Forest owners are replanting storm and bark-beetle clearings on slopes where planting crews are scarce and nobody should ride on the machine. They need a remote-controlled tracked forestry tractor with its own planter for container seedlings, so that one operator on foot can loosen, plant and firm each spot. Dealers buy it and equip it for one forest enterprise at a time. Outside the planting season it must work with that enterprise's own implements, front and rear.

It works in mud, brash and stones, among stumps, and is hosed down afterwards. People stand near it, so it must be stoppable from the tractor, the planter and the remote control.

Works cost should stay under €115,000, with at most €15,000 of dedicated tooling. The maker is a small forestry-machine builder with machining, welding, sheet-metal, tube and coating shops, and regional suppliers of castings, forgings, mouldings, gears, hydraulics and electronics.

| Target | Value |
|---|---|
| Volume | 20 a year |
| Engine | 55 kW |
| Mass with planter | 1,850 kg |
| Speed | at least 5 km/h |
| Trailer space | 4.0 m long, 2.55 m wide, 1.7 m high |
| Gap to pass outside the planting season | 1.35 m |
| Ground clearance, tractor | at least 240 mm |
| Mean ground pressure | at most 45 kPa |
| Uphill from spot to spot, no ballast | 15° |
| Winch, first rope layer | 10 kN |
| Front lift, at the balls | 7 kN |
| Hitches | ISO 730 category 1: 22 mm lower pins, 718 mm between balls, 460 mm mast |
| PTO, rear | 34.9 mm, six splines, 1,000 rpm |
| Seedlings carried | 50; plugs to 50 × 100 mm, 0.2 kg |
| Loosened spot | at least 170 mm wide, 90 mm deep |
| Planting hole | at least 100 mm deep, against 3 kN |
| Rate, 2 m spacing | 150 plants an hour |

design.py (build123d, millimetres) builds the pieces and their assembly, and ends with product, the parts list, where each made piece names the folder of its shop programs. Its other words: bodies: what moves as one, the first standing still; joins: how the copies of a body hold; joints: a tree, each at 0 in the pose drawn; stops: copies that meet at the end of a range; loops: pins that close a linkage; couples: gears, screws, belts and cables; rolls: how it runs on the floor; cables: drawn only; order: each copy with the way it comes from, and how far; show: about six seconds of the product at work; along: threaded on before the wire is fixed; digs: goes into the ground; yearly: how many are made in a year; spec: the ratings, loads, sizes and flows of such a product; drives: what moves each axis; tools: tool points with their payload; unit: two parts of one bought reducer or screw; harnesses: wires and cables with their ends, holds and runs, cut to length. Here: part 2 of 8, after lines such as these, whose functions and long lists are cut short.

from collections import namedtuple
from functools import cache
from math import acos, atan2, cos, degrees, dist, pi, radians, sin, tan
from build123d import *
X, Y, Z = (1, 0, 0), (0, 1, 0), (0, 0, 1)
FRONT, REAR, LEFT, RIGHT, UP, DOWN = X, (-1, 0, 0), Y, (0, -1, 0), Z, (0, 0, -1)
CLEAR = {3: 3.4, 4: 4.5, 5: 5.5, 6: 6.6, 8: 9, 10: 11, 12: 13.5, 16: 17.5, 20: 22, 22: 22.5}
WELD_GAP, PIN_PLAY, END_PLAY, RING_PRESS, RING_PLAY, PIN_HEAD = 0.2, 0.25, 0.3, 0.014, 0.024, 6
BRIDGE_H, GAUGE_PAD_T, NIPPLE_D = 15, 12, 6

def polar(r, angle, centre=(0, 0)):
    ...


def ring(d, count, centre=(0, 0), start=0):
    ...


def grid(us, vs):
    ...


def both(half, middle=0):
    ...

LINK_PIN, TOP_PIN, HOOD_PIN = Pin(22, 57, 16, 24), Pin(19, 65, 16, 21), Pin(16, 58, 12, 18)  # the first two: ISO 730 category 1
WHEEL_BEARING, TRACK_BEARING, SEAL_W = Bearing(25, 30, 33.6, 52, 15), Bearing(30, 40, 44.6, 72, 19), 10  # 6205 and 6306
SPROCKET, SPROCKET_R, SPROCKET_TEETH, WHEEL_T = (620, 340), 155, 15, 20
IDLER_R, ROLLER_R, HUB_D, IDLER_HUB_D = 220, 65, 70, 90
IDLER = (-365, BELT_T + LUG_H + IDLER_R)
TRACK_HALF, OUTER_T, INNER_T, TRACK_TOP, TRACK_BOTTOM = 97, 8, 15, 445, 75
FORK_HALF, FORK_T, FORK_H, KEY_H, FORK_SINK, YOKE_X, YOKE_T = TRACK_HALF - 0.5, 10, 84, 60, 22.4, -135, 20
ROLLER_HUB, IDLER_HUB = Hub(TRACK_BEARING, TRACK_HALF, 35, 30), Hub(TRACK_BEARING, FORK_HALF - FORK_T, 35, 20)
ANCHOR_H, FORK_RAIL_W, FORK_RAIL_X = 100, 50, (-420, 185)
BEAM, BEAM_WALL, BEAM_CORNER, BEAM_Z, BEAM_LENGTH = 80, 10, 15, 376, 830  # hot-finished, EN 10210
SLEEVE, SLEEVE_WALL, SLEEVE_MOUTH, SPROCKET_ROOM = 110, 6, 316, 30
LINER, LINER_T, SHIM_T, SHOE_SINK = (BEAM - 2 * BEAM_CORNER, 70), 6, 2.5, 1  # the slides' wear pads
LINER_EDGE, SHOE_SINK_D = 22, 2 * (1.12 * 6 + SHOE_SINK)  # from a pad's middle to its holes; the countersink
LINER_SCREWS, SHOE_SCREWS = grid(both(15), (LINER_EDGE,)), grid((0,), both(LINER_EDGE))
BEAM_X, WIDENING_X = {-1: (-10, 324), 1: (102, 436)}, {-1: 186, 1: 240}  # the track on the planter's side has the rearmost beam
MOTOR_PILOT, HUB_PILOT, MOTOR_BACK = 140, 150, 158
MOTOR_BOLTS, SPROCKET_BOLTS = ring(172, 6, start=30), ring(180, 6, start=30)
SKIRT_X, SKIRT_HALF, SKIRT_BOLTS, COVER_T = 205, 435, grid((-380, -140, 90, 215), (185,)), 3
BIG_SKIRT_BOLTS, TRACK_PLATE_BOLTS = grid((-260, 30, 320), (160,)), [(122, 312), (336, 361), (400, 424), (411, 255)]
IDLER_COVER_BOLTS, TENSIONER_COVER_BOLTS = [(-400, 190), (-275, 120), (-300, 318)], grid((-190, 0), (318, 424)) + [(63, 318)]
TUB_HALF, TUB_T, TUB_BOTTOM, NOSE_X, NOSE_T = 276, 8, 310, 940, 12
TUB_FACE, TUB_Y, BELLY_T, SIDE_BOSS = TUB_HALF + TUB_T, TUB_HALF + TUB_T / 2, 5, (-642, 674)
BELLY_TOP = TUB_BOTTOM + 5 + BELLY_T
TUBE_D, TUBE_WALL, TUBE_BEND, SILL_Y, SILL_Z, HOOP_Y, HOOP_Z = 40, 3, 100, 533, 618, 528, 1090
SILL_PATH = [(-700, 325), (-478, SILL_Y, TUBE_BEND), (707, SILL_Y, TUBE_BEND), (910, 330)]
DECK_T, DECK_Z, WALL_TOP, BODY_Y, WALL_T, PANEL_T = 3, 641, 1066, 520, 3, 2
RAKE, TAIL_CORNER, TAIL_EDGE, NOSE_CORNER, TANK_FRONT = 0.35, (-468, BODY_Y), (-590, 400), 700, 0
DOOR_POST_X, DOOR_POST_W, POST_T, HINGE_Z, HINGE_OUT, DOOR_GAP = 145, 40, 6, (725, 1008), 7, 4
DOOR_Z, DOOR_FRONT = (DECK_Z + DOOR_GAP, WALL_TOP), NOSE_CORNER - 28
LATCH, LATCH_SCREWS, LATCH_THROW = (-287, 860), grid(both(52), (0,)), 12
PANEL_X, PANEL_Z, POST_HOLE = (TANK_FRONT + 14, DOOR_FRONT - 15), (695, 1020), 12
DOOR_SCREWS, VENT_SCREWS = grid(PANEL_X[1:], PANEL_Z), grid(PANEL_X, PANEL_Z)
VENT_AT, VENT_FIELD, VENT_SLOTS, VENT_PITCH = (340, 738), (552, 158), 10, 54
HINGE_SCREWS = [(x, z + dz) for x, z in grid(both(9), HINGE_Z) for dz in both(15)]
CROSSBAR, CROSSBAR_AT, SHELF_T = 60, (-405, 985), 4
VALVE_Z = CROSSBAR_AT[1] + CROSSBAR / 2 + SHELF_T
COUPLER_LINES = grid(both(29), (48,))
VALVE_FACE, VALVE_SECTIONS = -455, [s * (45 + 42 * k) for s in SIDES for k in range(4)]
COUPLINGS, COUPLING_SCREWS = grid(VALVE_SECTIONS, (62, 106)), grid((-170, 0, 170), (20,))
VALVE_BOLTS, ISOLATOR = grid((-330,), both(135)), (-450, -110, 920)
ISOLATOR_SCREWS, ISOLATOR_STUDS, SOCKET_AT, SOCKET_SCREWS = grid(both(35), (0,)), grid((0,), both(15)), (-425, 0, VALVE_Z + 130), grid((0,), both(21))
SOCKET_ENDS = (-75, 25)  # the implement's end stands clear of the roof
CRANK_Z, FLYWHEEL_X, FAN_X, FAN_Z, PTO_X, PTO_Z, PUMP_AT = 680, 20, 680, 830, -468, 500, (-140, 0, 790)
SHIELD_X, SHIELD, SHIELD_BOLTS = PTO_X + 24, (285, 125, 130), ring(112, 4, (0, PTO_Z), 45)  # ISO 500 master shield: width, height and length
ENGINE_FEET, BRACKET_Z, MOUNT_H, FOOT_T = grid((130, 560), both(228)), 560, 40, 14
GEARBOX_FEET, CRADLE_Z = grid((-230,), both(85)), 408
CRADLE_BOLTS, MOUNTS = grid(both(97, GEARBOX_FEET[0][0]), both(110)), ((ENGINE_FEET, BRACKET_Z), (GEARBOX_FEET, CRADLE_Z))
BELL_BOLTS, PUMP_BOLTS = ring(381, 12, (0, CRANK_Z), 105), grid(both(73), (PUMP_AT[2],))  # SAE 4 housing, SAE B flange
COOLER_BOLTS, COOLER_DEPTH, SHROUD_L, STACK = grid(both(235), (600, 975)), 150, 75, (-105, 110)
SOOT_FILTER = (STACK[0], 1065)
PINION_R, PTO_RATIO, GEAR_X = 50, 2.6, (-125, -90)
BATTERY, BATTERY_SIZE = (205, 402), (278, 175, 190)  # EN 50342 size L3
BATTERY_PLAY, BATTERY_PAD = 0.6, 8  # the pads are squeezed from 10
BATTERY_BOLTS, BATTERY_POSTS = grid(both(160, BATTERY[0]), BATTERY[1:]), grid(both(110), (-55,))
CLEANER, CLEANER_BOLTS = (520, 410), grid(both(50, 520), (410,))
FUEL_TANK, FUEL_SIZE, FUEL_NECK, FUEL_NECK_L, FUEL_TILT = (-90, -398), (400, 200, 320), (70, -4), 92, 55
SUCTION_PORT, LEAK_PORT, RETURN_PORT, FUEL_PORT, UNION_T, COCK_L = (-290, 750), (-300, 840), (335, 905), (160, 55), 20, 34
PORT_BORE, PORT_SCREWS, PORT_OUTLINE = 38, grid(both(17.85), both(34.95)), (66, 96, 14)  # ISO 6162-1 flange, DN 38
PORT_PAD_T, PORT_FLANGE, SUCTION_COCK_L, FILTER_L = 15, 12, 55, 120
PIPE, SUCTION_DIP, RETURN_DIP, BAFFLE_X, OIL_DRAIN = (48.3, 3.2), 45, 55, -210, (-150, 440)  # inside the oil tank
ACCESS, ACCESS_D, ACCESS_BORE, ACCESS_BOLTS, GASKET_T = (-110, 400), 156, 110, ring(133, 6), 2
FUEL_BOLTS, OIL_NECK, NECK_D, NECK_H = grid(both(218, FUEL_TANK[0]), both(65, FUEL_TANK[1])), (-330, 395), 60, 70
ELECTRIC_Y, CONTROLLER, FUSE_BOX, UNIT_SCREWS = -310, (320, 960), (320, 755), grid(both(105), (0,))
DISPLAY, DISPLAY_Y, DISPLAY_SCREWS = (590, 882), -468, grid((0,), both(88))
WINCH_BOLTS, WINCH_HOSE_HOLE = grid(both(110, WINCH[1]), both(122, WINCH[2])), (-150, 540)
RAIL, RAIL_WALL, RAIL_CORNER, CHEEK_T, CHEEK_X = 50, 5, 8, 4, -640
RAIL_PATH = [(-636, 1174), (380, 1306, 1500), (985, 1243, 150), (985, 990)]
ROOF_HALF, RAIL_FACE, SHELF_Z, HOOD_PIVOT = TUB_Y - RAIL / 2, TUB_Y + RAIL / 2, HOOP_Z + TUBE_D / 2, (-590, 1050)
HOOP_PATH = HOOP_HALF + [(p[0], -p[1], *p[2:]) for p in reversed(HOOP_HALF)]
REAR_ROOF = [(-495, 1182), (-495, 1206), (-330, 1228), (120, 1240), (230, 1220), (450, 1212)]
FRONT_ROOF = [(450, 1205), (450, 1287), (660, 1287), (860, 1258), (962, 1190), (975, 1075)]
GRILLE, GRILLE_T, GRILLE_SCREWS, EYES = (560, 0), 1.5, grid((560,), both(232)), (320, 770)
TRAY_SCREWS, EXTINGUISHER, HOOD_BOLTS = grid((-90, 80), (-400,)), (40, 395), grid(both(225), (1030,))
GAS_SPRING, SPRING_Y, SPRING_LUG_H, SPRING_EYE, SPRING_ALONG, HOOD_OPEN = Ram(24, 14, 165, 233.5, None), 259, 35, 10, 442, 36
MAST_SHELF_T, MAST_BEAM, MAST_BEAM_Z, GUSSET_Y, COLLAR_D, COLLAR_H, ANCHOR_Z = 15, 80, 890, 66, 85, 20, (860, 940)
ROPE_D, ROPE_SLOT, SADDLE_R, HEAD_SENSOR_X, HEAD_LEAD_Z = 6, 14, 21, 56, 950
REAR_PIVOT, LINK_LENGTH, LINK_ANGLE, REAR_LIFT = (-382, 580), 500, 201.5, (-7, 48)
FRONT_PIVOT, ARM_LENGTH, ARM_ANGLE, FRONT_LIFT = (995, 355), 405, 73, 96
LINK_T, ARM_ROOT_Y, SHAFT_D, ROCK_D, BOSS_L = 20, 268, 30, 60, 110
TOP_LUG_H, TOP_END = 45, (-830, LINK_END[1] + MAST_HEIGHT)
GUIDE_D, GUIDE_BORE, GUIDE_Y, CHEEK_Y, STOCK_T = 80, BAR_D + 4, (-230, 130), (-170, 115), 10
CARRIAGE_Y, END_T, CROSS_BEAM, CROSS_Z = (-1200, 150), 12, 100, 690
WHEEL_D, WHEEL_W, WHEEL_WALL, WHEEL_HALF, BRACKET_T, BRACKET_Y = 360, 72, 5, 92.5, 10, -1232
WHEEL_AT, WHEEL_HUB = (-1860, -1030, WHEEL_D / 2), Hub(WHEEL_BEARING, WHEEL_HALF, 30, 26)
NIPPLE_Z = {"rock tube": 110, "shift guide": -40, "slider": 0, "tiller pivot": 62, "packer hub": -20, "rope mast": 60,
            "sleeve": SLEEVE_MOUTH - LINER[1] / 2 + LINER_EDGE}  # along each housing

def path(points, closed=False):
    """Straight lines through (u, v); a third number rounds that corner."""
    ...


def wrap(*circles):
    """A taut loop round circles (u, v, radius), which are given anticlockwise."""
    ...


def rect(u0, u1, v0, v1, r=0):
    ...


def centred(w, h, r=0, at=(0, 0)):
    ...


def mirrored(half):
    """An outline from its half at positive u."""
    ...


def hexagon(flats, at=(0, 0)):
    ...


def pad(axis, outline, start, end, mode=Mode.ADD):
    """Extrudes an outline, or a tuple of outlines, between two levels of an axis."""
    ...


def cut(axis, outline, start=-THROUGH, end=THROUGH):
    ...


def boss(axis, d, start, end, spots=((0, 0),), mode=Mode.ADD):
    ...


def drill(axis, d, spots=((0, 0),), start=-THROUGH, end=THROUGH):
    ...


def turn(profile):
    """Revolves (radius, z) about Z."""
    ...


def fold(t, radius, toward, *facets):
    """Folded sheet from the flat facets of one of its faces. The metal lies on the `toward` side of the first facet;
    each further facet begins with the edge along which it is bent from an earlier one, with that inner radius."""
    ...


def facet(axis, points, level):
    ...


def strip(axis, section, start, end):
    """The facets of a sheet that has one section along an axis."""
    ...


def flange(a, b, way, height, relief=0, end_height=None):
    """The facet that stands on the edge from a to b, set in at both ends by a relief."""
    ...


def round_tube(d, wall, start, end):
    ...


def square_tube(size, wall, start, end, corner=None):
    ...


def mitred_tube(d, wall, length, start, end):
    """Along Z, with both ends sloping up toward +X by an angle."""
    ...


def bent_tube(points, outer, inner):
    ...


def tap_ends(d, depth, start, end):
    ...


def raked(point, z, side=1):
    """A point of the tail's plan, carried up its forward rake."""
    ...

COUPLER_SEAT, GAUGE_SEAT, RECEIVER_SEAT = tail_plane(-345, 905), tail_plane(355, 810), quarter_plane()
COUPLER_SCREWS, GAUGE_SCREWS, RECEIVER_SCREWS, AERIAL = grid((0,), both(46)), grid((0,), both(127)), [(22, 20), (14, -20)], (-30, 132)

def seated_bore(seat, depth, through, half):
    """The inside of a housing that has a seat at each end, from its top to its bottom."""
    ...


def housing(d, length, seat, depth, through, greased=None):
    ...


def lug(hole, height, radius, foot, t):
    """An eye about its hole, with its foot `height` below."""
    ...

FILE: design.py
def make_beam_web():
    """Carries the short beam's load across to the outer track plate."""
    with BuildPart() as web:
        pad(X, rect(*both(TRACK_HALF), BEAM_Z - BEAM, TRACK_TOP - SHELF_T), -END_T, 0)
    return web.part


@cache
def make_sleeve_liner():
    """A wear pad in the mouth of a sleeve, with a way for grease between its screws."""
    with BuildPart() as liner:
        pad(Z, centred(*LINER, 3), -LINER_T, 0)
        drill(Z, 6, LINER_SCREWS)
        drill(Z, 8, SHOE_SCREWS[1:])
    return liner.part


@cache
def make_beam_shoe():
    """A wear pad on the inner end of a beam."""
    with BuildPart() as shoe:
        pad(Z, centred(*LINER, 3), -LINER_T, 0)
        with Locations(*SHOE_SCREWS):
            CounterSinkHole(CLEAR[6] / 2, SHOE_SINK_D / 2, counter_sink_angle=90)
    return shoe.part


@cache
def make_slide_shim():
    """Behind each wear pad. Shims are cut from 1 to 4 thick; they and their screws are chosen to leave the rolled tubes 0.5 to 1 of play."""
    with BuildPart() as shim:
        pad(Z, centred(*LINER, 3), -SHIM_T, 0)
        drill(Z, CLEAR[6], LINER_SCREWS + SHOE_SCREWS)
    return shim.part


@cache
def make_tension_anchor():
    with BuildPart() as plate:
        pad(X, centred(2 * TRACK_HALF, ANCHOR_H), 0, YOKE_T)
        drill(X, CLEAR[12])
    return plate.part


@cache
def make_fork_rail():
    """On edge inside the outer track plate, above and below the fork's slot; it takes the idler's side thrust in a turn."""
    rear, front = FORK_RAIL_X
    with BuildPart() as rail:
        pad(Z, [(rear, 0), (front, 0), (front, FORK_RAIL_W, 10), (rear + 3 * FORK_RAIL_W, FORK_RAIL_W, 100), (rear, 15, 5)], *both(OUTER_T / 2))
    return rail.part


@cache
def make_fork_yoke():
    with BuildPart() as plate:
        pad(X, centred(2 * (FORK_HALF - FORK_T), FORK_H), 0, YOKE_T)
        drill(X, CLEAR[12])
    return plate.part


@cache
def make_fork_leg():
    """Runs between the track plates; the belt presses the idler's axle into its notch."""
    notch = TRACK_BEARING.bore / 2 + 0.15
    with BuildPart() as leg:
        pad(Z, rect(-40, YOKE_X + YOKE_T - IDLER[0], *both(FORK_H / 2), 3), -FORK_T, 0)
        cut(Z, rect(-60, notch, -notch, notch, notch))
    return leg.part


@cache
def make_fork_key():
    """Welded on the fork's leg; it runs in the slot of the track plate."""
    with BuildPart() as key:
        pad(Z, rect(-34, YOKE_X + YOKE_T - IDLER[0] - 6, *both(KEY_H / 2), 3), 0, OUTER_T)
        with Locations((0, 0, OUTER_T)):
            CounterSinkHole(CLEAR[10] / 2, FORK_SINK / 2, counter_sink_angle=90)
    return key.part


def skirt(side):
    """The guard over the rollers; its sloping ledge sheds soil."""
    with BuildPart() as guard:
        top, slope, foot = strip(X, [(0, 230), (0, 138), (side * 34, 116), (side * 34, 68)], -SKIRT_HALF, SKIRT_HALF)
        top[1:2] = (SKIRT_HALF - 125, 0, 230), (SKIRT_HALF, 0, 190)
        slope[2] = foot[1] = (SKIRT_HALF - 22, *foot[1][1:])
        foot[2] = (SKIRT_HALF - 62, *foot[2][1:])
        fold(COVER_T, 3, (0, side, 0), top, slope, foot)
        drill(Y, CLEAR[8], SKIRT_BOLTS)
        drill(Y, CLEAR[16], BIG_SKIRT_BOLTS)
    return guard.part


def make_right_skirt():
    return skirt(-1)


def make_left_skirt():
    return skirt(1)


@cache
def make_idler_cover():
    with BuildPart() as cover:
        pad(Y, [(-245, 78, 8), (-440, 88, 50), (-535, 250, 90), (-440, 345, 60), (-245, 345, 40)], *both(COVER_T / 2))
        drill(Y, CLEAR[8], IDLER_COVER_BOLTS)
        cut(Y, [(-340, 250, 3), (-262, 250, 3), (-262, 288, 34), (-340, 288, 34)])
    return cover.part


@cache
def make_tensioner_cover():
    with BuildPart() as cover:
        pad(Y, [(-240, 234, 6), (115, 234, 6), (95, 438, 6), (-240, 438, 20)], *both(COVER_T / 2))
        drill(Y, CLEAR[8], TENSIONER_COVER_BOLTS)
        drill(Y, 22, [(-135, 265)])
    return cover.part


def axle(half, thread, hub):
    """The inner rings stand still, and are a slip fit (f6) up to the shoulder in the middle.
    Rings and sleeves are set with retaining compound, which keeps water from creeping under the sleeves."""
    r, inner = (hub.bearing.bore - RING_PLAY) / 2, hub.half - hub.sleeve_l - hub.bearing.width
    end = [(hub.bearing.shoulder / 2, inner), (r, inner), (r, half - 1), (r - 1, half), (0, half)]
    with BuildPart() as shaft:
        turn([(r, -z) for r, z in reversed(end)] + end)
        tap_ends(thread, 27, -half, half)
    return shaft.part


def hub_sizes(hub):
    """Length, and the diameter and depth of the seat for bearing and seal."""
    return 2 * (hub.half - hub.sleeve_l + SEAL_W), hub.bearing.d - RING_PRESS, hub.bearing.width + SEAL_W


@cache
def make_roller_axle():
    return axle(TRACK_HALF, 12, ROLLER_HUB)


@cache
def make_idler_axle():
    return axle(FORK_HALF, 10, IDLER_HUB)


def make_wheel_axle():
    return axle(WHEEL_HALF, 10, WHEEL_HUB)


@cache
def make_track_roller():
    """Two treads that straddle the belt's guide horns."""
    length, seat, depth = hub_sizes(ROLLER_HUB)
    half = length / 2
    tread = [(41.5, 38), (ROLLER_R, 38), (ROLLER_R, half - 3), (ROLLER_R - 3, half)]
    with BuildPart() as roller:
        turn([(r, -z) for r, z in reversed(tread)] + tread + seated_bore(seat, depth, 63, half))
    return roller.part


@cache
def make_idler_hub():
    return housing(IDLER_HUB_D, *hub_sizes(IDLER_HUB), 63)


def make_wheel_hub():
    return housing(HUB_D, *hub_sizes(WHEEL_HUB), 45)


@cache
def make_idler():
    with BuildPart() as wheel:
        boss(Z, 2 * IDLER_R, *both(WHEEL_T / 2))
        drill(Z, IDLER_HUB_D + WELD_GAP)
        cut(Z, tuple([(*polar(45, a), 14), (*polar(205, a - 24), 22), (*polar(205, a + 24), 22)] for a in range(0, 360, 60)))
    return wheel.part


@cache
def make_track_sprocket():
    root, tooth = SPROCKET_R - 0.2, [(-4, -13, 0), (17, -7, 4), (17, 7, 4), (-4, 13, 0)]
    with BuildPart() as wheel:
        boss(Z, 2 * root, *both(WHEEL_T / 2))
        angles = [360 * k / SPROCKET_TEETH for k in range(SPROCKET_TEETH)]
        pad(Z, tuple([(*polar(v, a + 90, polar(root + u, a)), r) for u, v, r in tooth] for a in angles), *both(WHEEL_T / 2))
        drill(Z, HUB_PILOT + 0.5)
        drill(Z, CLEAR[12], SPROCKET_BOLTS)
    return wheel.part


@cache
def make_travel_motor():
    """The fixed part of the final drive; z runs outboard from the middle of the belt."""
    with BuildPart() as case:
        boss(Z, MOTOR_PILOT, -MOTOR_BACK, -TRACK_HALF)
        boss(Z, 200, -TRACK_HALF, -72)
        boss(Z, 90, -72, 40)
        drill(Z, 12, MOTOR_BOLTS)
    return case.part


@cache
def make_travel_hub():
    r, flange_z = HUB_PILOT / 2, -WHEEL_T / 2
    with BuildPart() as hub:
        turn([(45.05, -71.9), (r + 5, -71.9), (r + 5, -30), (104, -30), (104, flange_z), (r, flange_z), (r, 100, 8), (46, 100), (42, 112),
              (0, 112), (0, 40.1), (45.05, 40.1)])
        drill(Z, 12, SPROCKET_BOLTS)
        boss(Z, 11, 100, 105, ring(116, 8))
    return hub.part


# ======================================================================================================== chassis
def chassis_side(side):
    low, high = both(MAST_BEAM / 2 + 6, MAST_BEAM_Z)
    ear = [(NOSE_X, low - 50, 20), (NOSE_X + MAST_BEAM + 6, low, 12), (NOSE_X + MAST_BEAM + 6, high, 12), (NOSE_X, high + 25, 20)]  # for the mast's beam
    with BuildPart() as plate:
        pad(Y, [(-560, TUB_BOTTOM, 40), (1040, TUB_BOTTOM, 40), (1040, 395, 40), (NOSE_X, 450, 20), *ear, (NOSE_X, WALL_TOP), (850, WALL_TOP, 20),
                (780, 665, 50), (-340, 665, 50), (-365, 1030, 20), (-540, 1090, 20), (-622, 1090, 25), (-612, 990, 60), (-642, 940, 60), (-684, 700, 60),
                (-690, 560, 60)], *both(TUB_T / 2))
        cut(Y, tuple(rect(a - SLEEVE / 2 - 0.1, b + SLEEVE / 2 + 0.1, *both(SLEEVE / 2 + 0.1, BEAM_Z), 10) for a, b in zip(BEAM_X[-1], BEAM_X[1])))
        cut(Y, rect(520, 700, 335, 450, 30))  # way for the hoses to the back of the travel motor, well inside the belt
        drill(Y, CLEAR[12], [SIDE_BOSS])
        drill(Y, SHAFT_D + 0.3, [REAR_PIVOT, FRONT_PIVOT])
        drill(Y, HOOD_PIN.d + 0.5, [HOOD_PIVOT])
        cut(Y, rect(*both(46.5, WIDENING_X[side] + 20 * side), BEAM_Z - 27, BEAM_Z + 50, 10))  # for the widening cylinder
        drill(Y, CLEAR[12], [(WIDENING_X[-side], BEAM_Z)])
    return plate.part


def make_right_chassis_side():
    return chassis_side(-1)


def make_left_chassis_side():
    return chassis_side(1)


def make_belly_plate():
    with BuildPart() as plate:
        fold(BELLY_T, 6, UP, *strip(Y, [(-572, 345), (-545, TUB_BOTTOM + 5), (870, TUB_BOTTOM + 5), (930, 335)], *both(TUB_HALF)))
        drill(Z, 50, [(-93, 0), (520, 70)])  # under the drain plugs of gearbox and sump
        drill(Z, CLEAR[8], CRADLE_BOLTS)
    return plate.part


def make_front_plate():
    with BuildPart() as plate:
        pad(X, mirrored([(60, 500, 10), (60, 400), (TUB_HALF, 400), (TUB_HALF, WALL_TOP)]), -NOSE_T, 0)
        cut(X, ([(-215, 600, 10), (-35, 600, 10), (15, 660, 10), (15, 720, 10), (-35, 780, 10), (-35, 838, 10), (-245, 838, 10), (-245, 630, 10)],
                rect(185, 245, 630, 765, 10), rect(-52, 52, 942, 1028, 10), *(rect(*both(62, y), 942, 1040, 10) for y in both(145))))  # cooling air
        cut(X, centred(70, 40, 19, WINCH_HOSE_HOLE))
        cut(X, centred(44, 24, 10, (-TUB_HALF, HEAD_LEAD_Z)))
        drill(X, 12, HOOD_BOLTS + WINCH_BOLTS)
        drill(X, CLEAR[8], COOLER_BOLTS)
    return plate.part


@cache
def make_guide_sleeve():
    with BuildPart() as sleeve:
        square_tube(SLEEVE, SLEEVE_WALL, -TUB_FACE - 6, SLEEVE_MOUTH)
        drill(X, NIPPLE_D, [(0, NIPPLE_Z["sleeve"])], start=0)
        for axis in (X, Y):
            drill(axis, CLEAR[6], [(u, NIPPLE_Z["sleeve"]) for u, _ in LINER_SCREWS])
    return sleeve.part


def make_mast_beam():
    with BuildPart() as beam:
        square_tube(MAST_BEAM, 5, *both(TUB_HALF))
    return beam.part


@cache
def make_widening_pad():
    """Spreads the widening cylinder's force over the chassis side."""
    with BuildPart() as plate:
        pad(Z, centred(50, 110, 8), 0, END_T)
        drill(Z, CLEAR[12])
    return plate.part


def make_crossbar():
    with BuildPart() as bar:
        square_tube(CROSSBAR, 5, *both(TUB_HALF))
    return bar.part


@cache
def make_top_link_lug():
    return lug(TOP_PIN.d, TOP_LUG_H, 24, 20, STOCK_T)


def make_valve_shelf():
    with BuildPart() as shelf:
        x = ISOLATOR[0]
        fold(SHELF_T, 4, DOWN, facet(Z, rect(x, -290, -155, 155), VALVE_Z), flange((x, -155, VALVE_Z), (x, -65, VALVE_Z), DOWN, 135))
        drill(Z, CLEAR[8], VALVE_BOLTS)
        drill(X, 53, [ISOLATOR[1:]])
        drill(X, 5, [(ISOLATOR[1] + y, ISOLATOR[2]) for y, _ in ISOLATOR_SCREWS])
    return shelf.part


@cache
def make_engine_bracket():
    """A channel that stands out from the chassis side, about the seat of its mount."""
    with BuildPart() as bracket:
        reach = TUB_HALF - ENGINE_FEET[1][1]
        fold(5, 6, FRONT, *strip(Y, [(-48, -60), (-48, 0), (48, 0), (48, -60)], -36, reach))
        drill(Z, CLEAR[12])
    return bracket.part


def make_gearbox_cradle():
    """Carries the third pair of mounts, under the weight of gearbox and pumps."""
    with BuildPart() as cradle:
        fold(5, 6, UP, *strip(Y, mirrored([(112, BELLY_TOP), (72, BELLY_TOP), (40, CRADLE_Z - 5)]), -128, 128))
        drill(Z, CLEAR[12], [(0, y) for _, y in GEARBOX_FEET])
        drill(Z, CLEAR[8], [(x - GEARBOX_FEET[0][0], y) for x, y in CRADLE_BOLTS])
    return cradle.part


@cache
def make_side_boss():
    with BuildPart() as disc:
        round_tube(50, 19, 0, END_T)
    return disc.part


@cache
def make_sill_tube():
    with BuildPart() as tube:
        bent_tube(SILL_PATH, Wire.make_circle(TUBE_D / 2), Wire.make_circle(TUBE_D / 2 - TUBE_WALL))
    return tube.part


@cache
def make_sill_cap():
    with BuildPart() as cap:
        boss(Z, TUBE_D - 2, 0, TUBE_WALL)
    return cap.part


@cache
def make_hood_boss():
    with BuildPart() as tube:
        round_tube(30, 6, 0, (RAIL - TUB_T - 1) / 2)
    return tube.part


def make_gauge_pad():
    with BuildPart() as plate:
        pad(Z, centred(36, 290, 14), 0, GAUGE_PAD_T)
        drill(Z, 10, GAUGE_SCREWS)
    return plate.part


def deck(side, bolts):
    with BuildPart() as plate:
        edge = [(-680, TUB_FACE), *SILL_PATH, (NOSE_X - 5, 305), (NOSE_X - 5, TUB_FACE)]
        pad(Z, [(p[0], side * p[1], *p[2:]) for p in edge], -DECK_T, 0)
        drill(Z, CLEAR[8], bolts)
        if side > 0:
            drill(Z, 24, [OIL_DRAIN])
    return plate.part


def make_right_deck():
    return deck(-1, FUEL_BOLTS)


def make_left_deck():
    return deck(1, BATTERY_BOLTS + CLEANER_BOLTS)


def tail_wall(side, front_low, front_high):
    """Side, corner and rear face of one half of the tail."""
    low, high = DECK_Z + 1, WALL_TOP
    posts = [[raked(p, z, side) for z in (low, high)] for p in (TAIL_CORNER, TAIL_EDGE, (TAIL_EDGE[0], TUB_FACE))]
    flank = [raked(TAIL_CORNER, DECK_Z, side), posts[0][1], (front_high, side * BODY_Y, high), (front_low, side * BODY_Y, DECK_Z)]
    fold(WALL_T, 4, (0, -side, 0), flank, *(a + b[::-1] for a, b in zip(posts, posts[1:])))


def door_edge(z):
    return raked(TAIL_CORNER, z)[0] + 26


def make_tail_panel():
    with BuildPart() as panel:
        tail_wall(-1, door_edge(DECK_Z), door_edge(WALL_TOP))
        drill(COUPLER_SEAT, CLEAR[6], COUPLER_SCREWS, -WALL_T, 0)
        cut(COUPLER_SEAT, centred(90, 46, 22), -WALL_T, 0)
        drill(RECEIVER_SEAT, 16.5, [AERIAL], -WALL_T, 0)
        drill(RECEIVER_SEAT, CLEAR[8], RECEIVER_SCREWS, -WALL_T, 0)
    return panel.part


def make_oil_tank_skin():
    with BuildPart() as panel:
        tail_wall(1, TANK_FRONT, TANK_FRONT)
        drill(GAUGE_SEAT, 14, GAUGE_SCREWS, -WALL_T, 0)
    return panel.part


def make_oil_tank_wall():
    with BuildPart() as wall:
        low, high = ((TANK_FRONT, TUB_FACE, z) for z in (DECK_Z, WALL_TOP))
        rear = [raked((TAIL_EDGE[0] + 3.2, TUB_FACE), z) for z in (WALL_TOP, DECK_Z)]
        fold(WALL_T, 4, LEFT, [low, high, *rear], flange(low, high, LEFT, BODY_Y - WALL_T - TUB_FACE))
        drill(Y, 24, [LEAK_PORT])
        drill(Y, PORT_BORE + 2, [SUCTION_PORT])
        drill(X, PORT_BORE + 2, [RETURN_PORT])
    return wall.part


def make_suction_pipe():
    """Its mouth lies level, 24 over the tank's floor."""
    return mitred_tube(*PIPE, 120, -SUCTION_DIP, 90 - SUCTION_DIP)


def make_return_pipe():
    """It ends under the lowest oil level."""
    return mitred_tube(*PIPE, 250, -RETURN_DIP, 0)


def make_tank_baffle():
    """Sends the returning oil round the outer wall."""
    with BuildPart() as plate:
        pad(X, rect(TUB_FACE + WALL_T, BODY_Y - 50, DECK_Z, 900), 0, WALL_T)
    return plate.part


def access_disc(t, holes, bore=0):
    with BuildPart() as disc:
        boss(Z, ACCESS_D, 0, t)
        drill(Z, holes, ACCESS_BOLTS)
        if bore:
            drill(Z, bore)
    return disc.part


def make_access_ring():
    return access_disc(END_T, 6, ACCESS_BORE)


def make_access_gasket():
    return access_disc(GASKET_T, CLEAR[6], ACCESS_BORE)


def make_access_cover():
    return access_disc(SHELF_T, CLEAR[6])


def make_drain_plug():
    with BuildPart() as plug:
        boss(Z, 20, -UNION_T, 0)
        boss(Z, 30, 0, 3)
        pad(Z, hexagon(19), 3, 11)
    return plug.part


@cache
def make_tank_union():
    with BuildPart() as union:
        round_tube(44, 12, 0, UNION_T)
    return union.part


@cache
def make_port_pad():
    """Seal-welded to the tank round its edge."""
    with BuildPart() as plate:
        pad(Z, centred(*PORT_OUTLINE), 0, PORT_PAD_T)
        drill(Z, PORT_BORE)
        drill(Z, 12, PORT_SCREWS)
    return plate.part


def flanged_body(length):
    pad(Z, centred(*PORT_OUTLINE), 0, PORT_FLANGE)
    boss(Z, 56, 0, length)
    drill(Z, CLEAR[12], PORT_SCREWS)


def make_suction_cock():
    with BuildPart() as cock:
        flanged_body(SUCTION_COCK_L)
        boss(X, 14, 0, 40, [(0, 34)])
    return cock.part


def make_return_filter():
    """Its can screws off toward the vent panel."""
    with BuildPart() as head:
        flanged_body(FILTER_L)
        can = FILTER_L - 28
        pad(X, wrap((0, can, 24), (30, can, 24)), 30, 40)
        boss(X, 48, 0, 30, [(0, can)])
        boss(X, 96, 40, 165, [(30, can)])
    return head.part


def make_fuel_pickup():
    """Its dip tube ends just over the tank's floor."""
    with BuildPart() as pickup:
        boss(Z, 14, 10 - FUEL_SIZE[2] - UNION_T, 0)
        boss(Z, 20, -UNION_T, 0)
        pad(Z, hexagon(32), 0, COCK_L)
    return pickup.part


def make_tank_cock():
    with BuildPart() as cock:
        boss(Z, 20, -UNION_T, 0)
        pad(Z, hexagon(32), 0, COCK_L)
        boss(Y, 10, 0, 22, [(0, COCK_L / 2)])
    return cock.part


@cache
def make_tie_bridge():
    with BuildPart() as bridge:
        pad(Y, mirrored([(12, BRIDGE_H - 6, 2), (12, 0), (25, 0), (25, BRIDGE_H, 5)]), -2.5, 2.5)
    return bridge.part


def make_oil_tank_lid():
    with BuildPart() as lid:
        rear = [raked(p, WALL_TOP)[:2] for p in (TAIL_CORNER, TAIL_EDGE, (TAIL_EDGE[0], TUB_FACE))]
        pad(Z, [(TANK_FRONT, TUB_FACE), (TANK_FRONT, BODY_Y), *rear], 0, WALL_T)
        drill(Z, NECK_D - 8, [OIL_NECK])
        drill(Z, ACCESS_BORE, [ACCESS])
    return lid.part


def make_filler_neck():
    with BuildPart() as neck:
        round_tube(NECK_D, 3, 0, NECK_H)
    return neck.part


def make_fuel_neck():
    """It leans toward the door, so that a pump's nozzle goes in under the hood."""
    return mitred_tube(NECK_D, 3, FUEL_NECK_L, -FUEL_TILT, 0)


@cache
def make_filler_cap():
    with BuildPart() as cap:
        turn([(0, 0), (NECK_D / 2, 0), (NECK_D / 2, -18), (42, -18), (42, 14, 6), (0, 14)])
        pad(Z, centred(70, 12, 5), 14, 22)
    return cap.part


@cache
def make_nose_panel():
    """About half its height, so that it serves both sides."""
    with BuildPart() as panel:
        fold(PANEL_T, 3, RIGHT, *strip(Z, [(DOOR_FRONT + 3, BODY_Y), (NOSE_CORNER, BODY_Y), (930, TUB_FACE + 1.5)], *both((WALL_TOP - DECK_Z) / 2)))
    return panel.part


def make_door_post():
    with BuildPart() as post:
        pad(Y, rect(*both(DOOR_POST_W / 2), DECK_Z, WALL_TOP), 0, POST_T)
        drill(Y, 5, HINGE_SCREWS)
    return post.part


def make_post_web():
    """Behind the door post, across the deck to the chassis side."""
    post = POST_T - BODY_Y
    with BuildPart() as web:
        pad(X, [(post, DECK_Z), (-TUB_FACE, DECK_Z), (-TUB_FACE, DECK_Z + 22), (post + 110, 780, 200), (post + 30, WALL_TOP, 10), (post, WALL_TOP)], -WALL_T, 0)
    return web.part


@cache
def make_panel_post():
    with BuildPart() as post:
        pad(Y, rect(-26, 26, DECK_Z, WALL_TOP), *both(POST_T / 2))
        drill(Y, 6, grid((-POST_HOLE,), PANEL_Z))
    return post.part


def make_rear_door():
    with BuildPart() as door:
        front = DOOR_POST_X - DOOR_POST_W / 2 - DOOR_GAP
        pad(Y, [(front, z, 6) for z in DOOR_Z] + [(door_edge(z) + DOOR_GAP, z, 6) for z in DOOR_Z[::-1]], 0, PANEL_T)
        cut(Y, centred(86, 32, 5, LATCH))
        drill(Y, CLEAR[5], [(LATCH[0] + x, LATCH[1]) for x, _ in LATCH_SCREWS])
    return door.part


def make_door_field():
    low, high, front = DOOR_Z[0] + 45, DOOR_Z[1] - 25, DOOR_POST_X - 72
    with BuildPart() as field:
        pad(Y, [(front, low, 15), (front, high, 15), (door_edge(high) + 26, high, 15), (door_edge(low) + 26, low, 15)], -PANEL_T, 0)
        cut(Y, rect(LATCH[0] - 100, LATCH[0] + 64, *both(24, LATCH[1]), 8))
    return field.part


def make_front_door():
    with BuildPart() as door:
        pad(Y, rect(DOOR_POST_X + DOOR_POST_W / 2 + DOOR_GAP, DOOR_FRONT, *DOOR_Z, 6), 0, PANEL_T)
        cut(Y, centred(95, 155, 6, DISPLAY))
        drill(Y, CLEAR[6], DOOR_SCREWS)
    return door.part


def make_vent_panel():
    with BuildPart() as panel:
        pad(Y, rect(TANK_FRONT + 3, DOOR_FRONT, *DOOR_Z, 6), -PANEL_T, 0)
        cut(Y, centred(*VENT_FIELD, 8, VENT_AT))
        cut(Y, rect(90, 560, 865, 985, 15))
        drill(Y, CLEAR[6], VENT_SCREWS)
    return panel.part


def make_vent_grille():
    x, z = VENT_AT
    with BuildPart() as grille:
        pad(Y, centred(*(size + 16 for size in VENT_FIELD), 8, VENT_AT), -PANEL_T, 0)
        cut(Y, tuple(centred(28, 125, 8, (x + VENT_PITCH * (k - (VENT_SLOTS - 1) / 2), z)) for k in range(VENT_SLOTS)))
    return grille.part


def make_recess_plate():
    with BuildPart() as plate:
        pad(Y, rect(75, 575, 850, 1000, 6), -PANEL_T, 0)
    return plate.part


@cache
def make_fixed_leaf():
    """About the hinge's axis; the post lies toward +X and +Y."""
    with BuildPart() as leaf:
        pad(Y, rect(7.5, 21, -25, 25, 2), HINGE_OUT - 3, HINGE_OUT)
        for start, end in ((-25, -12), (12, 25)):
            boss(Z, 13, start, end)
            pad(Z, rect(0, 9, HINGE_OUT - 3, HINGE_OUT), start, end)
        boss(Z, 6, -12, 12)
        drill(Y, CLEAR[5], grid((13,), both(15)))
    return leaf.part


@cache
def make_door_leaf():
    with BuildPart() as leaf:
        pad(Y, rect(-36, -7.5, -25, 25, 2), HINGE_OUT - 3, HINGE_OUT)
        pad(Z, rect(-9, 0, HINGE_OUT - 3, HINGE_OUT), -11.8, 11.8)
        boss(Z, 13, -11.8, 11.8)
        drill(Z, 6.1)
    return leaf.part


def make_latch_case():
    """On the inside of the door at y = 0."""
    with BuildPart() as case:
        pad(Y, centred(120, 42, 4), 0, 16)
        pad(Y, centred(85, 31, 5), -6, 0)
        cut(X, centred(6.2, 12.2, 0, (10, 0)), -60, 20 + LATCH_THROW)
        cut(Y, rect(-20, 20 + LATCH_THROW, -6.1, 6.1), -6, 10)
        drill(Y, 5, LATCH_SCREWS, 0, 6.5)
    return case.part


def make_latch_bolt():
    with BuildPart() as bolt:
        pad(Z, [(-82, 2), (-72, 2), (-72, 7), (-20, 7), (-20, -8), (20, -8), (20, 13), (-74, 13)], -6, 6)
    return bolt.part


def make_electric_panel():
    with BuildPart() as panel:
        pad(Y, rect(185, 455, DECK_Z, 1045, 3), 0, SHELF_T)
        drill(Y, CLEAR[6], [(x + dx, z) for x, z in (CONTROLLER, FUSE_BOX) for dx, _ in UNIT_SCREWS])
    return panel.part


def make_display_stand():
    with BuildPart() as stand:
        fold(WALL_T, 3, LEFT, *strip(Z, [(-40, 0), (40, 0), (40, 40)], DECK_Z, 990))
        drill(Y, CLEAR[6], [(0, DISPLAY[1] + z) for _, z in DISPLAY_SCREWS])
    return stand.part


@cache
def make_fuel_tank_wall():
    with BuildPart() as wall:
        x, y = FUEL_SIZE[0] / 2, FUEL_SIZE[1] / 2
        fold(PANEL_T, 3, LEFT, *strip(Z, [(PANEL_T - x, -y), (x, -y), (x, y)], 0, FUEL_SIZE[2]))
    return wall.part


def make_fuel_tank_floor():
    with BuildPart() as floor:
        pad(Z, centred(FUEL_SIZE[0] + 70, FUEL_SIZE[1] + 6, 8), -DECK_T, 0)
        drill(Z, CLEAR[8], [(x - FUEL_TANK[0], y - FUEL_TANK[1]) for x, y in FUEL_BOLTS])
    return floor.part


def make_fuel_tank_lid():
    with BuildPart() as lid:
        pad(Z, centred(FUEL_SIZE[0] + 6, FUEL_SIZE[1] + 6, 6), 0, PANEL_T)
        cut(Z, wrap(*((FUEL_NECK[0], y, 23) for y in both(18, FUEL_NECK[1]))))
        drill(Z, 24, [FUEL_PORT])
    return lid.part

def make_battery_clamp():
    with BuildPart() as bar:
        x, z = BATTERY_SIZE[0] / 2 + BATTERY_PLAY, DECK_T + BATTERY_SIZE[2] + BATTERY_PAD
        fold(3, 3, UP, *strip(Y, mirrored([(175, 0), (x, 0), (x, z)]), -15, 15))
        drill(Z, CLEAR[8], [(x - BATTERY[0], 0) for x, _ in BATTERY_BOLTS])
    return bar.part


@cache
def make_battery_pad():
    with BuildPart() as buffer:
        pad(Z, centred(30, 30, 3), 0, BATTERY_PAD)
    return buffer.part


def make_battery_tray():
    with BuildPart() as tray:
        y = BATTERY_SIZE[1] / 2 + BATTERY_PLAY
        fold(DECK_T, 3, LEFT, *strip(X, mirrored([(y, 25), (y, 0)]), -110, 110))
    return tray.part


# ======================================================================================================== power pack and electrics
def make_engine():
    """Four cylinders in line, turbocharged, with its exhaust treatment carried over the flywheel."""
    foot_z = BRACKET_Z + MOUNT_H
    with BuildPart() as engine:
        pad(X, mirrored([(95, 445, 15), (115, 560), (150, 580), (150, 730, 30), (110, 790), (110, 930), (125, 935), (125, 1020), (90, 1025),
                         (85, 1095, 20)]), 90, 620)  # sump, crankcase, block, head and rocker cover
        boss(X, 410, FLYWHEEL_X, 90, [(0, CRANK_Z)])
        drill(X, 362, [(0, CRANK_Z)], FLYWHEEL_X, FLYWHEEL_X + 60)
        drill(X, 70.1, [(0, CRANK_Z)], FLYWHEEL_X, 600)
        pad(Z, tuple(centred(60, 510, 12, (x, 0)) for x, _ in ENGINE_FEET[::2]), foot_z, foot_z + FOOT_T)
        boss(X, 70, 150, 560, [(150, 975), (-150, 975)])  # manifolds
        boss(Y, 44, -150, 150, grid(range(200, 540, 105), (975,)))
        boss(Z, 26, 1095, 1115, grid(range(200, 540, 105), (0,)))  # injectors
        boss(X, 130, 330, 470, [(175, 1040)])  # turbocharger
        boss(X, 90, 90, 300, [(165, 790)])  # starter
        boss(X, 120, 470, 630, [(-150, 850)])  # alternator
        boss(Z, 85, 720, 860, [(360, -165)])  # fuel filter
        pad(Y, rect(160, 290, 800, 920, 8), -165, -100)  # engine controller
        boss(X, 150, 620, 650, [(0, CRANK_Z)])
        boss(X, 100, 620, FAN_X, [(0, FAN_Z)])
        boss(X, 30, FAN_X, FAN_X + 40, [(0, FAN_Z)])
        boss(Y, 190, -220, 220, [SOOT_FILTER])  # the particulate filter, with an air gap inside its heat shield
        drill(Y, 186, [SOOT_FILTER], -218, 220)
        boss(Y, 166, -208, 215, [SOOT_FILTER])
        boss(X, 60, STACK[0], 330, [(175, 1060)])
        pad(Y, rect(STACK[0], 95, 990, 1010), -80, 80)
        boss(Z, 60, 1100, 1300, [STACK])
        drill(Z, 56, [STACK], 1170)
        drill(Z, CLEAR[12], ENGINE_FEET, foot_z, foot_z + FOOT_T)
        drill(X, 10, BELL_BOLTS, FLYWHEEL_X, FLYWHEEL_X + 24)
    return engine.part


def splines(d, count):
    return [polar(r, 360 * (k + f) / count) for k in range(count) for r, f in ((d / 2 - 2.5, -0.3), (d / 2, -0.15), (d / 2, 0.15), (d / 2 - 2.5, 0.3))]


def make_crankshaft():
    """With its flywheel and the splined hub of its damper."""
    with BuildPart() as shaft:
        boss(Z, 70, 55, 599.9 - FLYWHEEL_X)
        boss(Z, 330, 12, 55)
        cut(Z, splines(40.1, 14), 12, 45)
    return shaft.part


def make_fan():
    with BuildPart() as fan:
        boss(Z, 130, 0.2, 56)
        for angle in range(0, 360, 45):
            blade = Plane((0, 0, 30), x_dir=(*polar(1, angle + 90), 0.5), z_dir=(*polar(1, angle), 0))
            pad(blade, centred(80, 4), 52, 200)
        drill(Z, 30.1, end=40.2)
    return fan.part


@cache
def make_engine_mount():
    with BuildPart() as mount:
        turn([(0, 0), (32, 0), (32, 4), (27, MOUNT_H / 2), (32, MOUNT_H - 4), (32, MOUNT_H), (0, MOUNT_H)])
        tap_ends(12, 18, 0, MOUNT_H)
    return mount.part


def make_gearbox():
    with BuildPart() as box:
        boss(X, 410, FLYWHEEL_X - 12, FLYWHEEL_X, [(0, CRANK_Z)])
        boss(X, 361.9, FLYWHEEL_X, FLYWHEEL_X + 6, [(0, CRANK_Z)])
        boss(X, 330, -75, FLYWHEEL_X - 12, [(0, CRANK_Z)])
        pad(X, wrap((0, PTO_Z, 142), (0, PUMP_AT[2], 105)), PUMP_AT[0], -75)
        for d, start, end in ((90, PTO_X, SHIELD_X), (66, SHIELD_X, -290), (90, -290, PUMP_AT[0])):  # waisted under the rear rock tube
            boss(X, d, start, end, [(0, PTO_Z)])
        pad(X, centred(98, 98, 8, (0, PTO_Z)), SHIELD_X, SHIELD_X + FOOT_T)
        pad(Z, centred(60, 230, 12, (GEARBOX_FEET[0][0], 0)), CRADLE_Z + MOUNT_H, CRADLE_Z + MOUNT_H + FOOT_T)
        drill(Z, CLEAR[12], GEARBOX_FEET)
        cut(X, wrap((0, PTO_Z, PTO_RATIO * PINION_R + 3), (0, CRANK_Z, PINION_R + 3)), GEAR_X[0] - 0.1, GEAR_X[1] + 0.1)
        drill(X, 45.1, [(0, PTO_Z)], PTO_X, GEAR_X[0])
        drill(X, 45.1, [(0, CRANK_Z)], GEAR_X[1])
        drill(X, 101.6, [PUMP_AT[1:]], PUMP_AT[0], PUMP_AT[0] + 12)
        drill(X, 12, PUMP_BOLTS, PUMP_AT[0], PUMP_AT[0] + 24)
        drill(X, CLEAR[10], BELL_BOLTS)
        drill(X, 8, SHIELD_BOLTS, SHIELD_X, SHIELD_X + FOOT_T)
    return box.part


def make_pto_shaft():
    """ISO 500 type 1 stub: 34.9 mm, six splines."""
    with BuildPart() as shaft:
        inner, outer, r = PTO_X - GEAR_X[1], PTO_X - GEAR_X[0], PTO_RATIO * PINION_R
        turn([(0, inner), (r, inner), (r, outer), (22.5, outer), (22.5, 12), (17.45, 12), (17.45, 86), (15, 90), (0, 90)])
        cut(Z, tuple([polar(14.5, a - 13), polar(19, a - 17), polar(19, a + 17), polar(14.5, a + 13)] for a in range(0, 360, 60)), 20)
    return shaft.part


def make_pto_cap():
    with BuildPart() as cap:
        turn([(45, -18), (48, -18), (48, 3), (26, 3), (25, 98, 6), (0, 98), (0, 95), (22, 95), (23, 0), (45, 0)])
    return cap.part


def make_pto_shield():
    """Covers a drive shaft's yoke from above and from both sides; the hole takes the chain of the shaft's guard."""
    width, height, length = SHIELD
    wall = facet(X, rect(*both(width / 2), PTO_Z - 70, PTO_Z + height), -WALL_T)
    with BuildPart() as shield:
        fold(WALL_T, 3, FRONT, wall, *(flange(wall[k - 1], wall[k], REAR, length, 4) for k in (2, 3, 0)))
        drill(X, 91, [(0, PTO_Z)])
        drill(X, CLEAR[8], SHIELD_BOLTS)
        drill(Y, 16, [(25 - length, PTO_Z - 45)])
    return shield.part


def make_input_shaft():
    with BuildPart() as shaft:
        boss(Z, 2 * PINION_R - 0.2, *(x - FLYWHEEL_X for x in GEAR_X))
        boss(Z, 45, GEAR_X[1] - FLYWHEEL_X, 12)
        pad(Z, splines(40, 14), 12, 44)
    return shaft.part


def make_pump_group():
    """Two travel pumps and the work pump on one shaft, rearward from their flange."""
    with BuildPart() as pumps:
        pad(X, wrap((73, 0, 18), (0, 1, 60), (-73, 0, 18), (0, -1, 60)), -14, 0)
        boss(X, 101.5, 0, 9)
        boss(X, 100, -60, -14)
        pad(X, centred(116, 150, 18), -250, -60)
        pad(X, centred(104, 120, 25), -370, -250)
        boss(Z, 44, 75, 110, grid((-105, -195), (0,)))
        drill(X, CLEAR[12], grid(both(73), (0,)))
    return pumps.part


def make_cooler():
    with BuildPart() as cooler:
        pad(X, rect(-255, 255, 575, 1056, 10), -COOLER_DEPTH, 0)
        cut(X, rect(-249, 249, 581, 1050, 6), -25, 0)  # its rim seals on the front plate, so that no hot air comes round
        boss(X, 24, -25, 0, COOLER_BOLTS)
        boss(X, 446, -COOLER_DEPTH - SHROUD_L, -COOLER_DEPTH, [(0, FAN_Z)])
        drill(X, 440, [(0, FAN_Z)], end=-COOLER_DEPTH)
        cut(X, tuple(centred(420, 8, 0, (0, z)) for z in range(630, 1000, 24)), -30, -25)
        drill(X, 8, COOLER_BOLTS, -20, 0)
    return cooler.part


def make_air_cleaner():
    with BuildPart() as cleaner:
        turn([(0, 0), (85, 0), (85, 250), (92, 250), (92, 275), (85, 275), (85, 385, 20), (0, 385)])
        drill(Z, 8, grid(both(50), (0,)), 0, 20)
    return cleaner.part


def make_battery():
    length, width, height = BATTERY_SIZE
    with BuildPart() as battery:
        pad(Z, centred(length, width), 0, height)
        chamfer(battery.edges(), 3)
        boss(Z, 18, height, height + 16, BATTERY_POSTS)
    return battery.part


def make_post_clamp(reach, height):
    """For an EN 50342 post; its cable is screwed into the end toward -Y."""
    with BuildPart() as clamp:
        pad(Z, rect(-15, 15, -reach, 15, 6), 2, height)
        drill(Z, 18, end=16)
    return clamp.part


def sealed_unit(height, depth):
    with BuildPart() as unit:
        pad(Z, centred(230, 40, 8), 0, 6)
        pad(Z, centred(186, height, 10), 0, depth)
        cut(Z, tuple(centred(6, height - 30, 0, (x, 0)) for x in range(-60, 61, 20)), depth - 3)
        drill(Z, CLEAR[6], UNIT_SCREWS)
    return unit.part


def make_controller():
    return sealed_unit(140, 50)


def make_fuse_box():
    return sealed_unit(90, 60)


def make_display():
    with BuildPart() as display:
        pad(Z, centred(30, 196, 6), 0, 6)
        pad(Z, centred(100, 158, 8), 0, 42)
        cut(Z, centred(80, 135, 3), 40)
        drill(Z, CLEAR[6], DISPLAY_SCREWS)
    return display.part


def make_receiver():
    with BuildPart() as receiver:
        pad(Z, centred(70, 120, 8), -WALL_T - 40, -WALL_T)
        drill(Z, 8, RECEIVER_SCREWS, -WALL_T - 20)
    return receiver.part


def make_carrier_valves():
    """Eight sections, with two rows of quick couplings toward the rear."""
    with BuildPart() as block:
        pad(Z, rect(VALVE_FACE, -300, -200, 200, 6), 0, 130)
        boss(X, 28, -505, VALVE_FACE, COUPLINGS)
        boss(X, 34, -520, -495, COUPLINGS)
        pad(Z, tuple(centred(90, 34, 5, (-380, y)) for y in VALVE_SECTIONS), 130, 155)
        drill(X, 6, COUPLING_SCREWS, VALVE_FACE, VALVE_FACE + 12)
        drill(Z, 8, VALVE_BOLTS, 0, 18)
        drill(Z, 5, [(SOCKET_AT[0], y) for _, y in SOCKET_SCREWS], 118, 130)
    return block.part


def make_coupling_plate():
    with BuildPart() as plate:
        pad(X, rect(-215, 215, 0, 129, 6), -PANEL_T, 0)
        drill(X, 35, COUPLINGS)
        drill(X, CLEAR[6], COUPLING_SCREWS)
    return plate.part


def make_multi_coupler():
    with BuildPart() as coupler:
        pad(Z, centred(100, 110, 10), 0, 10)
        pad(Z, centred(104, 62, 10), 10, 75)
        pad(Z, centred(86, 42, 20), -12, 0)
        boss(Y, 42, -100, 75, COUPLER_LINES)
        boss(Y, 26, -115, 110, COUPLER_LINES)
        pad(Y, centred(92, 34, 12, (0, 48)), -115, -107)
        pad(X, [(-90, 70, 8), (10, 35, 8), (20, 55, 8), (-85, 92, 8)], 52, 60)  # locking lever
        drill(Z, CLEAR[6], COUPLER_SCREWS)
    return coupler.part


def make_level_gauge():
    with BuildPart() as gauge:
        pad(Z, centred(32, 286, 12), 0, 12)
        cut(Z, centred(12, 210, 5), 9)
        drill(Z, CLEAR[10], GAUGE_SCREWS)
    return gauge.part


def panel_device(head):
    """A head on z = 0, with a threaded barrel for a 22.5 mm hole (IEC 60947-5-1)."""
    turn([(0, -34), (10, -34), (10, -16), (11, -16), (11, 0), *head])


@cache
def make_stop_button():
    with BuildPart() as button:
        panel_device([(20, 0), (20, 14), (11, 18), (11, 26), (20, 26), (20, 42, 7), (0, 44)])
    return button.part


def make_stop_guard():
    """A collar under the button, with a wall round its upper half that keeps branches off it."""
    with BuildPart() as guard:
        turn([(CLEAR[22] / 2, 0), (36, 0), (38, 40), (35.5, 40), (33.5, PANEL_T), (CLEAR[22] / 2, PANEL_T)])
        cut(X, [(-45, 6), (-18, 6, 8), (4, 45), (-45, 45)])
    return guard.part


def make_beacon():
    with BuildPart() as lamp:
        panel_device([(38, 0), (38, 12), (36, 12), (35, 56, 12), (0, 58)])
    return lamp.part


def make_key_switch():
    with BuildPart() as switch:
        panel_device([(22, 0), (20, 16, 4), (0, 16)])
        pad(Z, centred(34, 7, 3), 16, 45)
    return switch.part


def make_isolator():
    """A rib stands between the seats of its two M10 studs."""
    with BuildPart() as switch:
        pad(Z, centred(84, 58, 10), 0, 6)
        turn([(0, -45), (26, -45), (26, 0), (22, 6), (20, 18, 4), (0, 18)])
        pad(Z, centred(34, 7, 3), 18, 45)
        boss(Z, 20, -49, -45, ISOLATOR_STUDS)
        pad(Z, centred(44, 2), -60, -45)
        drill(Z, CLEAR[5], ISOLATOR_SCREWS)
    return switch.part


def make_implement_socket():
    with BuildPart() as socket:
        pad(Z, centred(30, 54, 6), 0, 4)
        pad(Z, rect(*SOCKET_ENDS, -13, 13, 4), 0, 26)
        drill(Z, CLEAR[5], SOCKET_SCREWS)
    return socket.part


def make_aerial():
    """A rubber whip, folded down along the tail."""
    with BuildPart() as aerial:
        turn([(0, -12), (8, -12), (8, 0), (14, 0), (14, 42, 4), (0, 42)])
        boss(Y, 22, -60, 50, [(0, 28)])
        boss(Y, 13, -190, -60, [(0, 28)])
    return aerial.part


def make_transmitter():
    with BuildPart() as remote:
        pad(Z, centred(130, 110, 20), 0, 55)
        boss(Z, 30, 55, 66, grid(both(35), (0,)))
        boss(Z, 12, 66, 90, grid(both(35), (0,)))
        boss(Z, 28, 55, 70, [(0, -35)])  # stop key
    return remote.part


def make_first_aid_case():
    with BuildPart() as case:
        pad(Z, centred(220, 140, 12), 5, 82)
        fillet(case.edges().group_by(Axis.Z)[-1], 5)
        pad(Z, centred(224, 144, 14), 56, 62)
        boss(Z, 16, 0, 5, grid(both(90), both(50)))
    return case.part


# ======================================================================================================== hood
@cache
def make_roof_rail():
    with BuildPart() as rail:
        inside = RAIL - 2 * RAIL_WALL
        bent_tube(RAIL_PATH, path(centred(RAIL, RAIL, RAIL_CORNER), True), path(centred(inside, inside, RAIL_CORNER - RAIL_WALL), True))
    return rail.part


def make_hood_hoop():
    with BuildPart() as hoop:
        bent_tube(HOOP_PATH, Wire.make_circle(TUBE_D / 2), Wire.make_circle(TUBE_D / 2 - TUBE_WALL))
    return hoop.part


def rail_cheek():
    pad(Y, [(CHEEK_X, 1040), (-590, 1016, 20), (-535, 1060, 20), (-496, 1114, 4), (-496, 1214, 4), (CHEEK_X, 1194)], *both(CHEEK_T / 2))
    drill(Y, HOOD_PIN.d + 0.5, [HOOD_PIVOT, (HOOD_PIVOT[0], 1138)])


@cache
def make_rail_cheek():
    with BuildPart() as cheek:
        rail_cheek()
        cut(Y, rect(-610, -545, *both(TUBE_D / 2 + 0.1, HOOP_Z), 16))  # takes the end of the hoop
    return cheek.part


@cache
def make_inner_cheek():
    with BuildPart() as cheek:
        rail_cheek()
    return cheek.part


@cache
def make_hoop_cap():
    with BuildPart() as cap:
        boss(Z, TUBE_D - 2, 0, PANEL_T)
    return cap.part


@cache
def make_roof_side():
    """Closes the well of the roof under a rail."""
    (rear, top), (knee, low), (front, bottom) = REAR_ROOF[3:]
    with BuildPart() as side:
        pad(Y, [(rear, top), (knee, low), (front, bottom), (front, 1283), (knee, 1276), (rear, 1262)], *both(PANEL_T / 2))
    return side.part


@cache
def make_rail_cap():
    with BuildPart() as cap:
        pad(X, rect(*both(RAIL / 2 + CHEEK_T), 1040, 1199, 6), -CHEEK_T, 0)
    return cap.part


@cache
def make_hood_foot():
    with BuildPart() as foot:
        pad(Z, rect(-25, 80, -25, 25, 6), 0, RAIL_PATH[-1][0] - RAIL / 2 - NOSE_X)
        drill(Z, CLEAR[12])
    return foot.part


@cache
def make_spring_lug():
    return lug(8, SPRING_LUG_H, 14, 20, STOCK_T)


def spring_eye(way):
    pad(Y, [(-10, -10 * way, 10), (10, -10 * way, 10), (10, 16 * way), (-10, 16 * way)], *both(SPRING_EYE / 2 - END_PLAY))
    drill(Y, SPRING_EYE + 0.1)


def make_gas_spring_barrel():
    """Along Z from its eye."""
    gland = 38 + GAS_SPRING.stroke
    with BuildPart() as barrel:
        spring_eye(1)
        boss(Z, GAS_SPRING.bore + 4, 16, gland + 10)
        drill(Z, GAS_SPRING.bore, start=24, end=gland)
        drill(Z, GAS_SPRING.rod + 0.1, start=gland)
    return barrel.part


def make_gas_spring_rod():
    """Down Z from its eye."""
    with BuildPart() as rod:
        spring_eye(-1)
        boss(Z, GAS_SPRING.rod, 24 - GAS_SPRING.closed, -16)
        boss(Z, GAS_SPRING.bore - 0.1, 24 - GAS_SPRING.closed, 38 - GAS_SPRING.closed)
    return rod.part


@cache
def make_spring_screw():
    """ISO 7379, about the middle of its shoulder."""
    half = SPRING_EYE / 2
    with BuildPart() as screw:
        turn([(0, -half - STOCK_T), (4, -half - STOCK_T), (4, -half), (half, -half), (half, half), (8, half), (8, half + 7), (0, half + 7)])
        cut(Z, hexagon(5), half + 3)
    return screw.part


@cache
def make_lifting_eye():
    with BuildPart() as eye:
        pad(Y, [(-85, 0), (85, 0), (35, 52, 40), (-35, 52, 40)], -4, 4)
        cut(Y, centred(56, 26, 13, (0, 24)))
    return eye.part


def make_rear_roof():
    with BuildPart() as roof:
        fold(PANEL_T, 3, FRONT, *strip(Y, REAR_ROOF, *both(ROOF_HALF)))
        cut(roof_plane(), wrap((0, 0, 45), (25, 0, 45)), -5, 5)  # long, so that the hood swings past the stack
        drill(Plane(xz(REAR_ROOF[3]), x_dir=Vector(xz(REAR_ROOF[4])) - xz(REAR_ROOF[3]), y_dir=Y), 12, [(30, 0)], -5, 5)
    return roof.part


def roof_plane():
    """On the roof, about the exhaust stack."""
    (x0, z0), (x1, z1) = REAR_ROOF[2:4]
    slope = (z1 - z0) / (x1 - x0)
    return Plane((*STACK, z0 + slope * (STACK[0] - x0)), x_dir=(1, 0, slope), z_dir=(-slope, 0, 1))


def grille_outline(inset):
    """Straight behind and arched in front."""
    rear, end = inset - 56, 242 - 2.4 * inset
    return [(rear, -end, 12), (24 - inset, -end, 16), (72 - inset, 0, 900), (24 - inset, end, 16), (rear, end, 12)]


def make_front_roof():
    with BuildPart() as roof:
        fold(PANEL_T, 3, FRONT, *strip(Y, FRONT_ROOF, *both(ROOF_HALF)))
        cut(X, tuple(centred(12, 46, 6, (23 * k, 1246)) for k in range(-10, 11)), *both(5, FRONT_ROOF[0][0]))
        cut(Z, [(GRILLE[0] + x, y, r) for x, y, r in grille_outline(10)])
        drill(Z, CLEAR[6], GRILLE_SCREWS)
    return roof.part
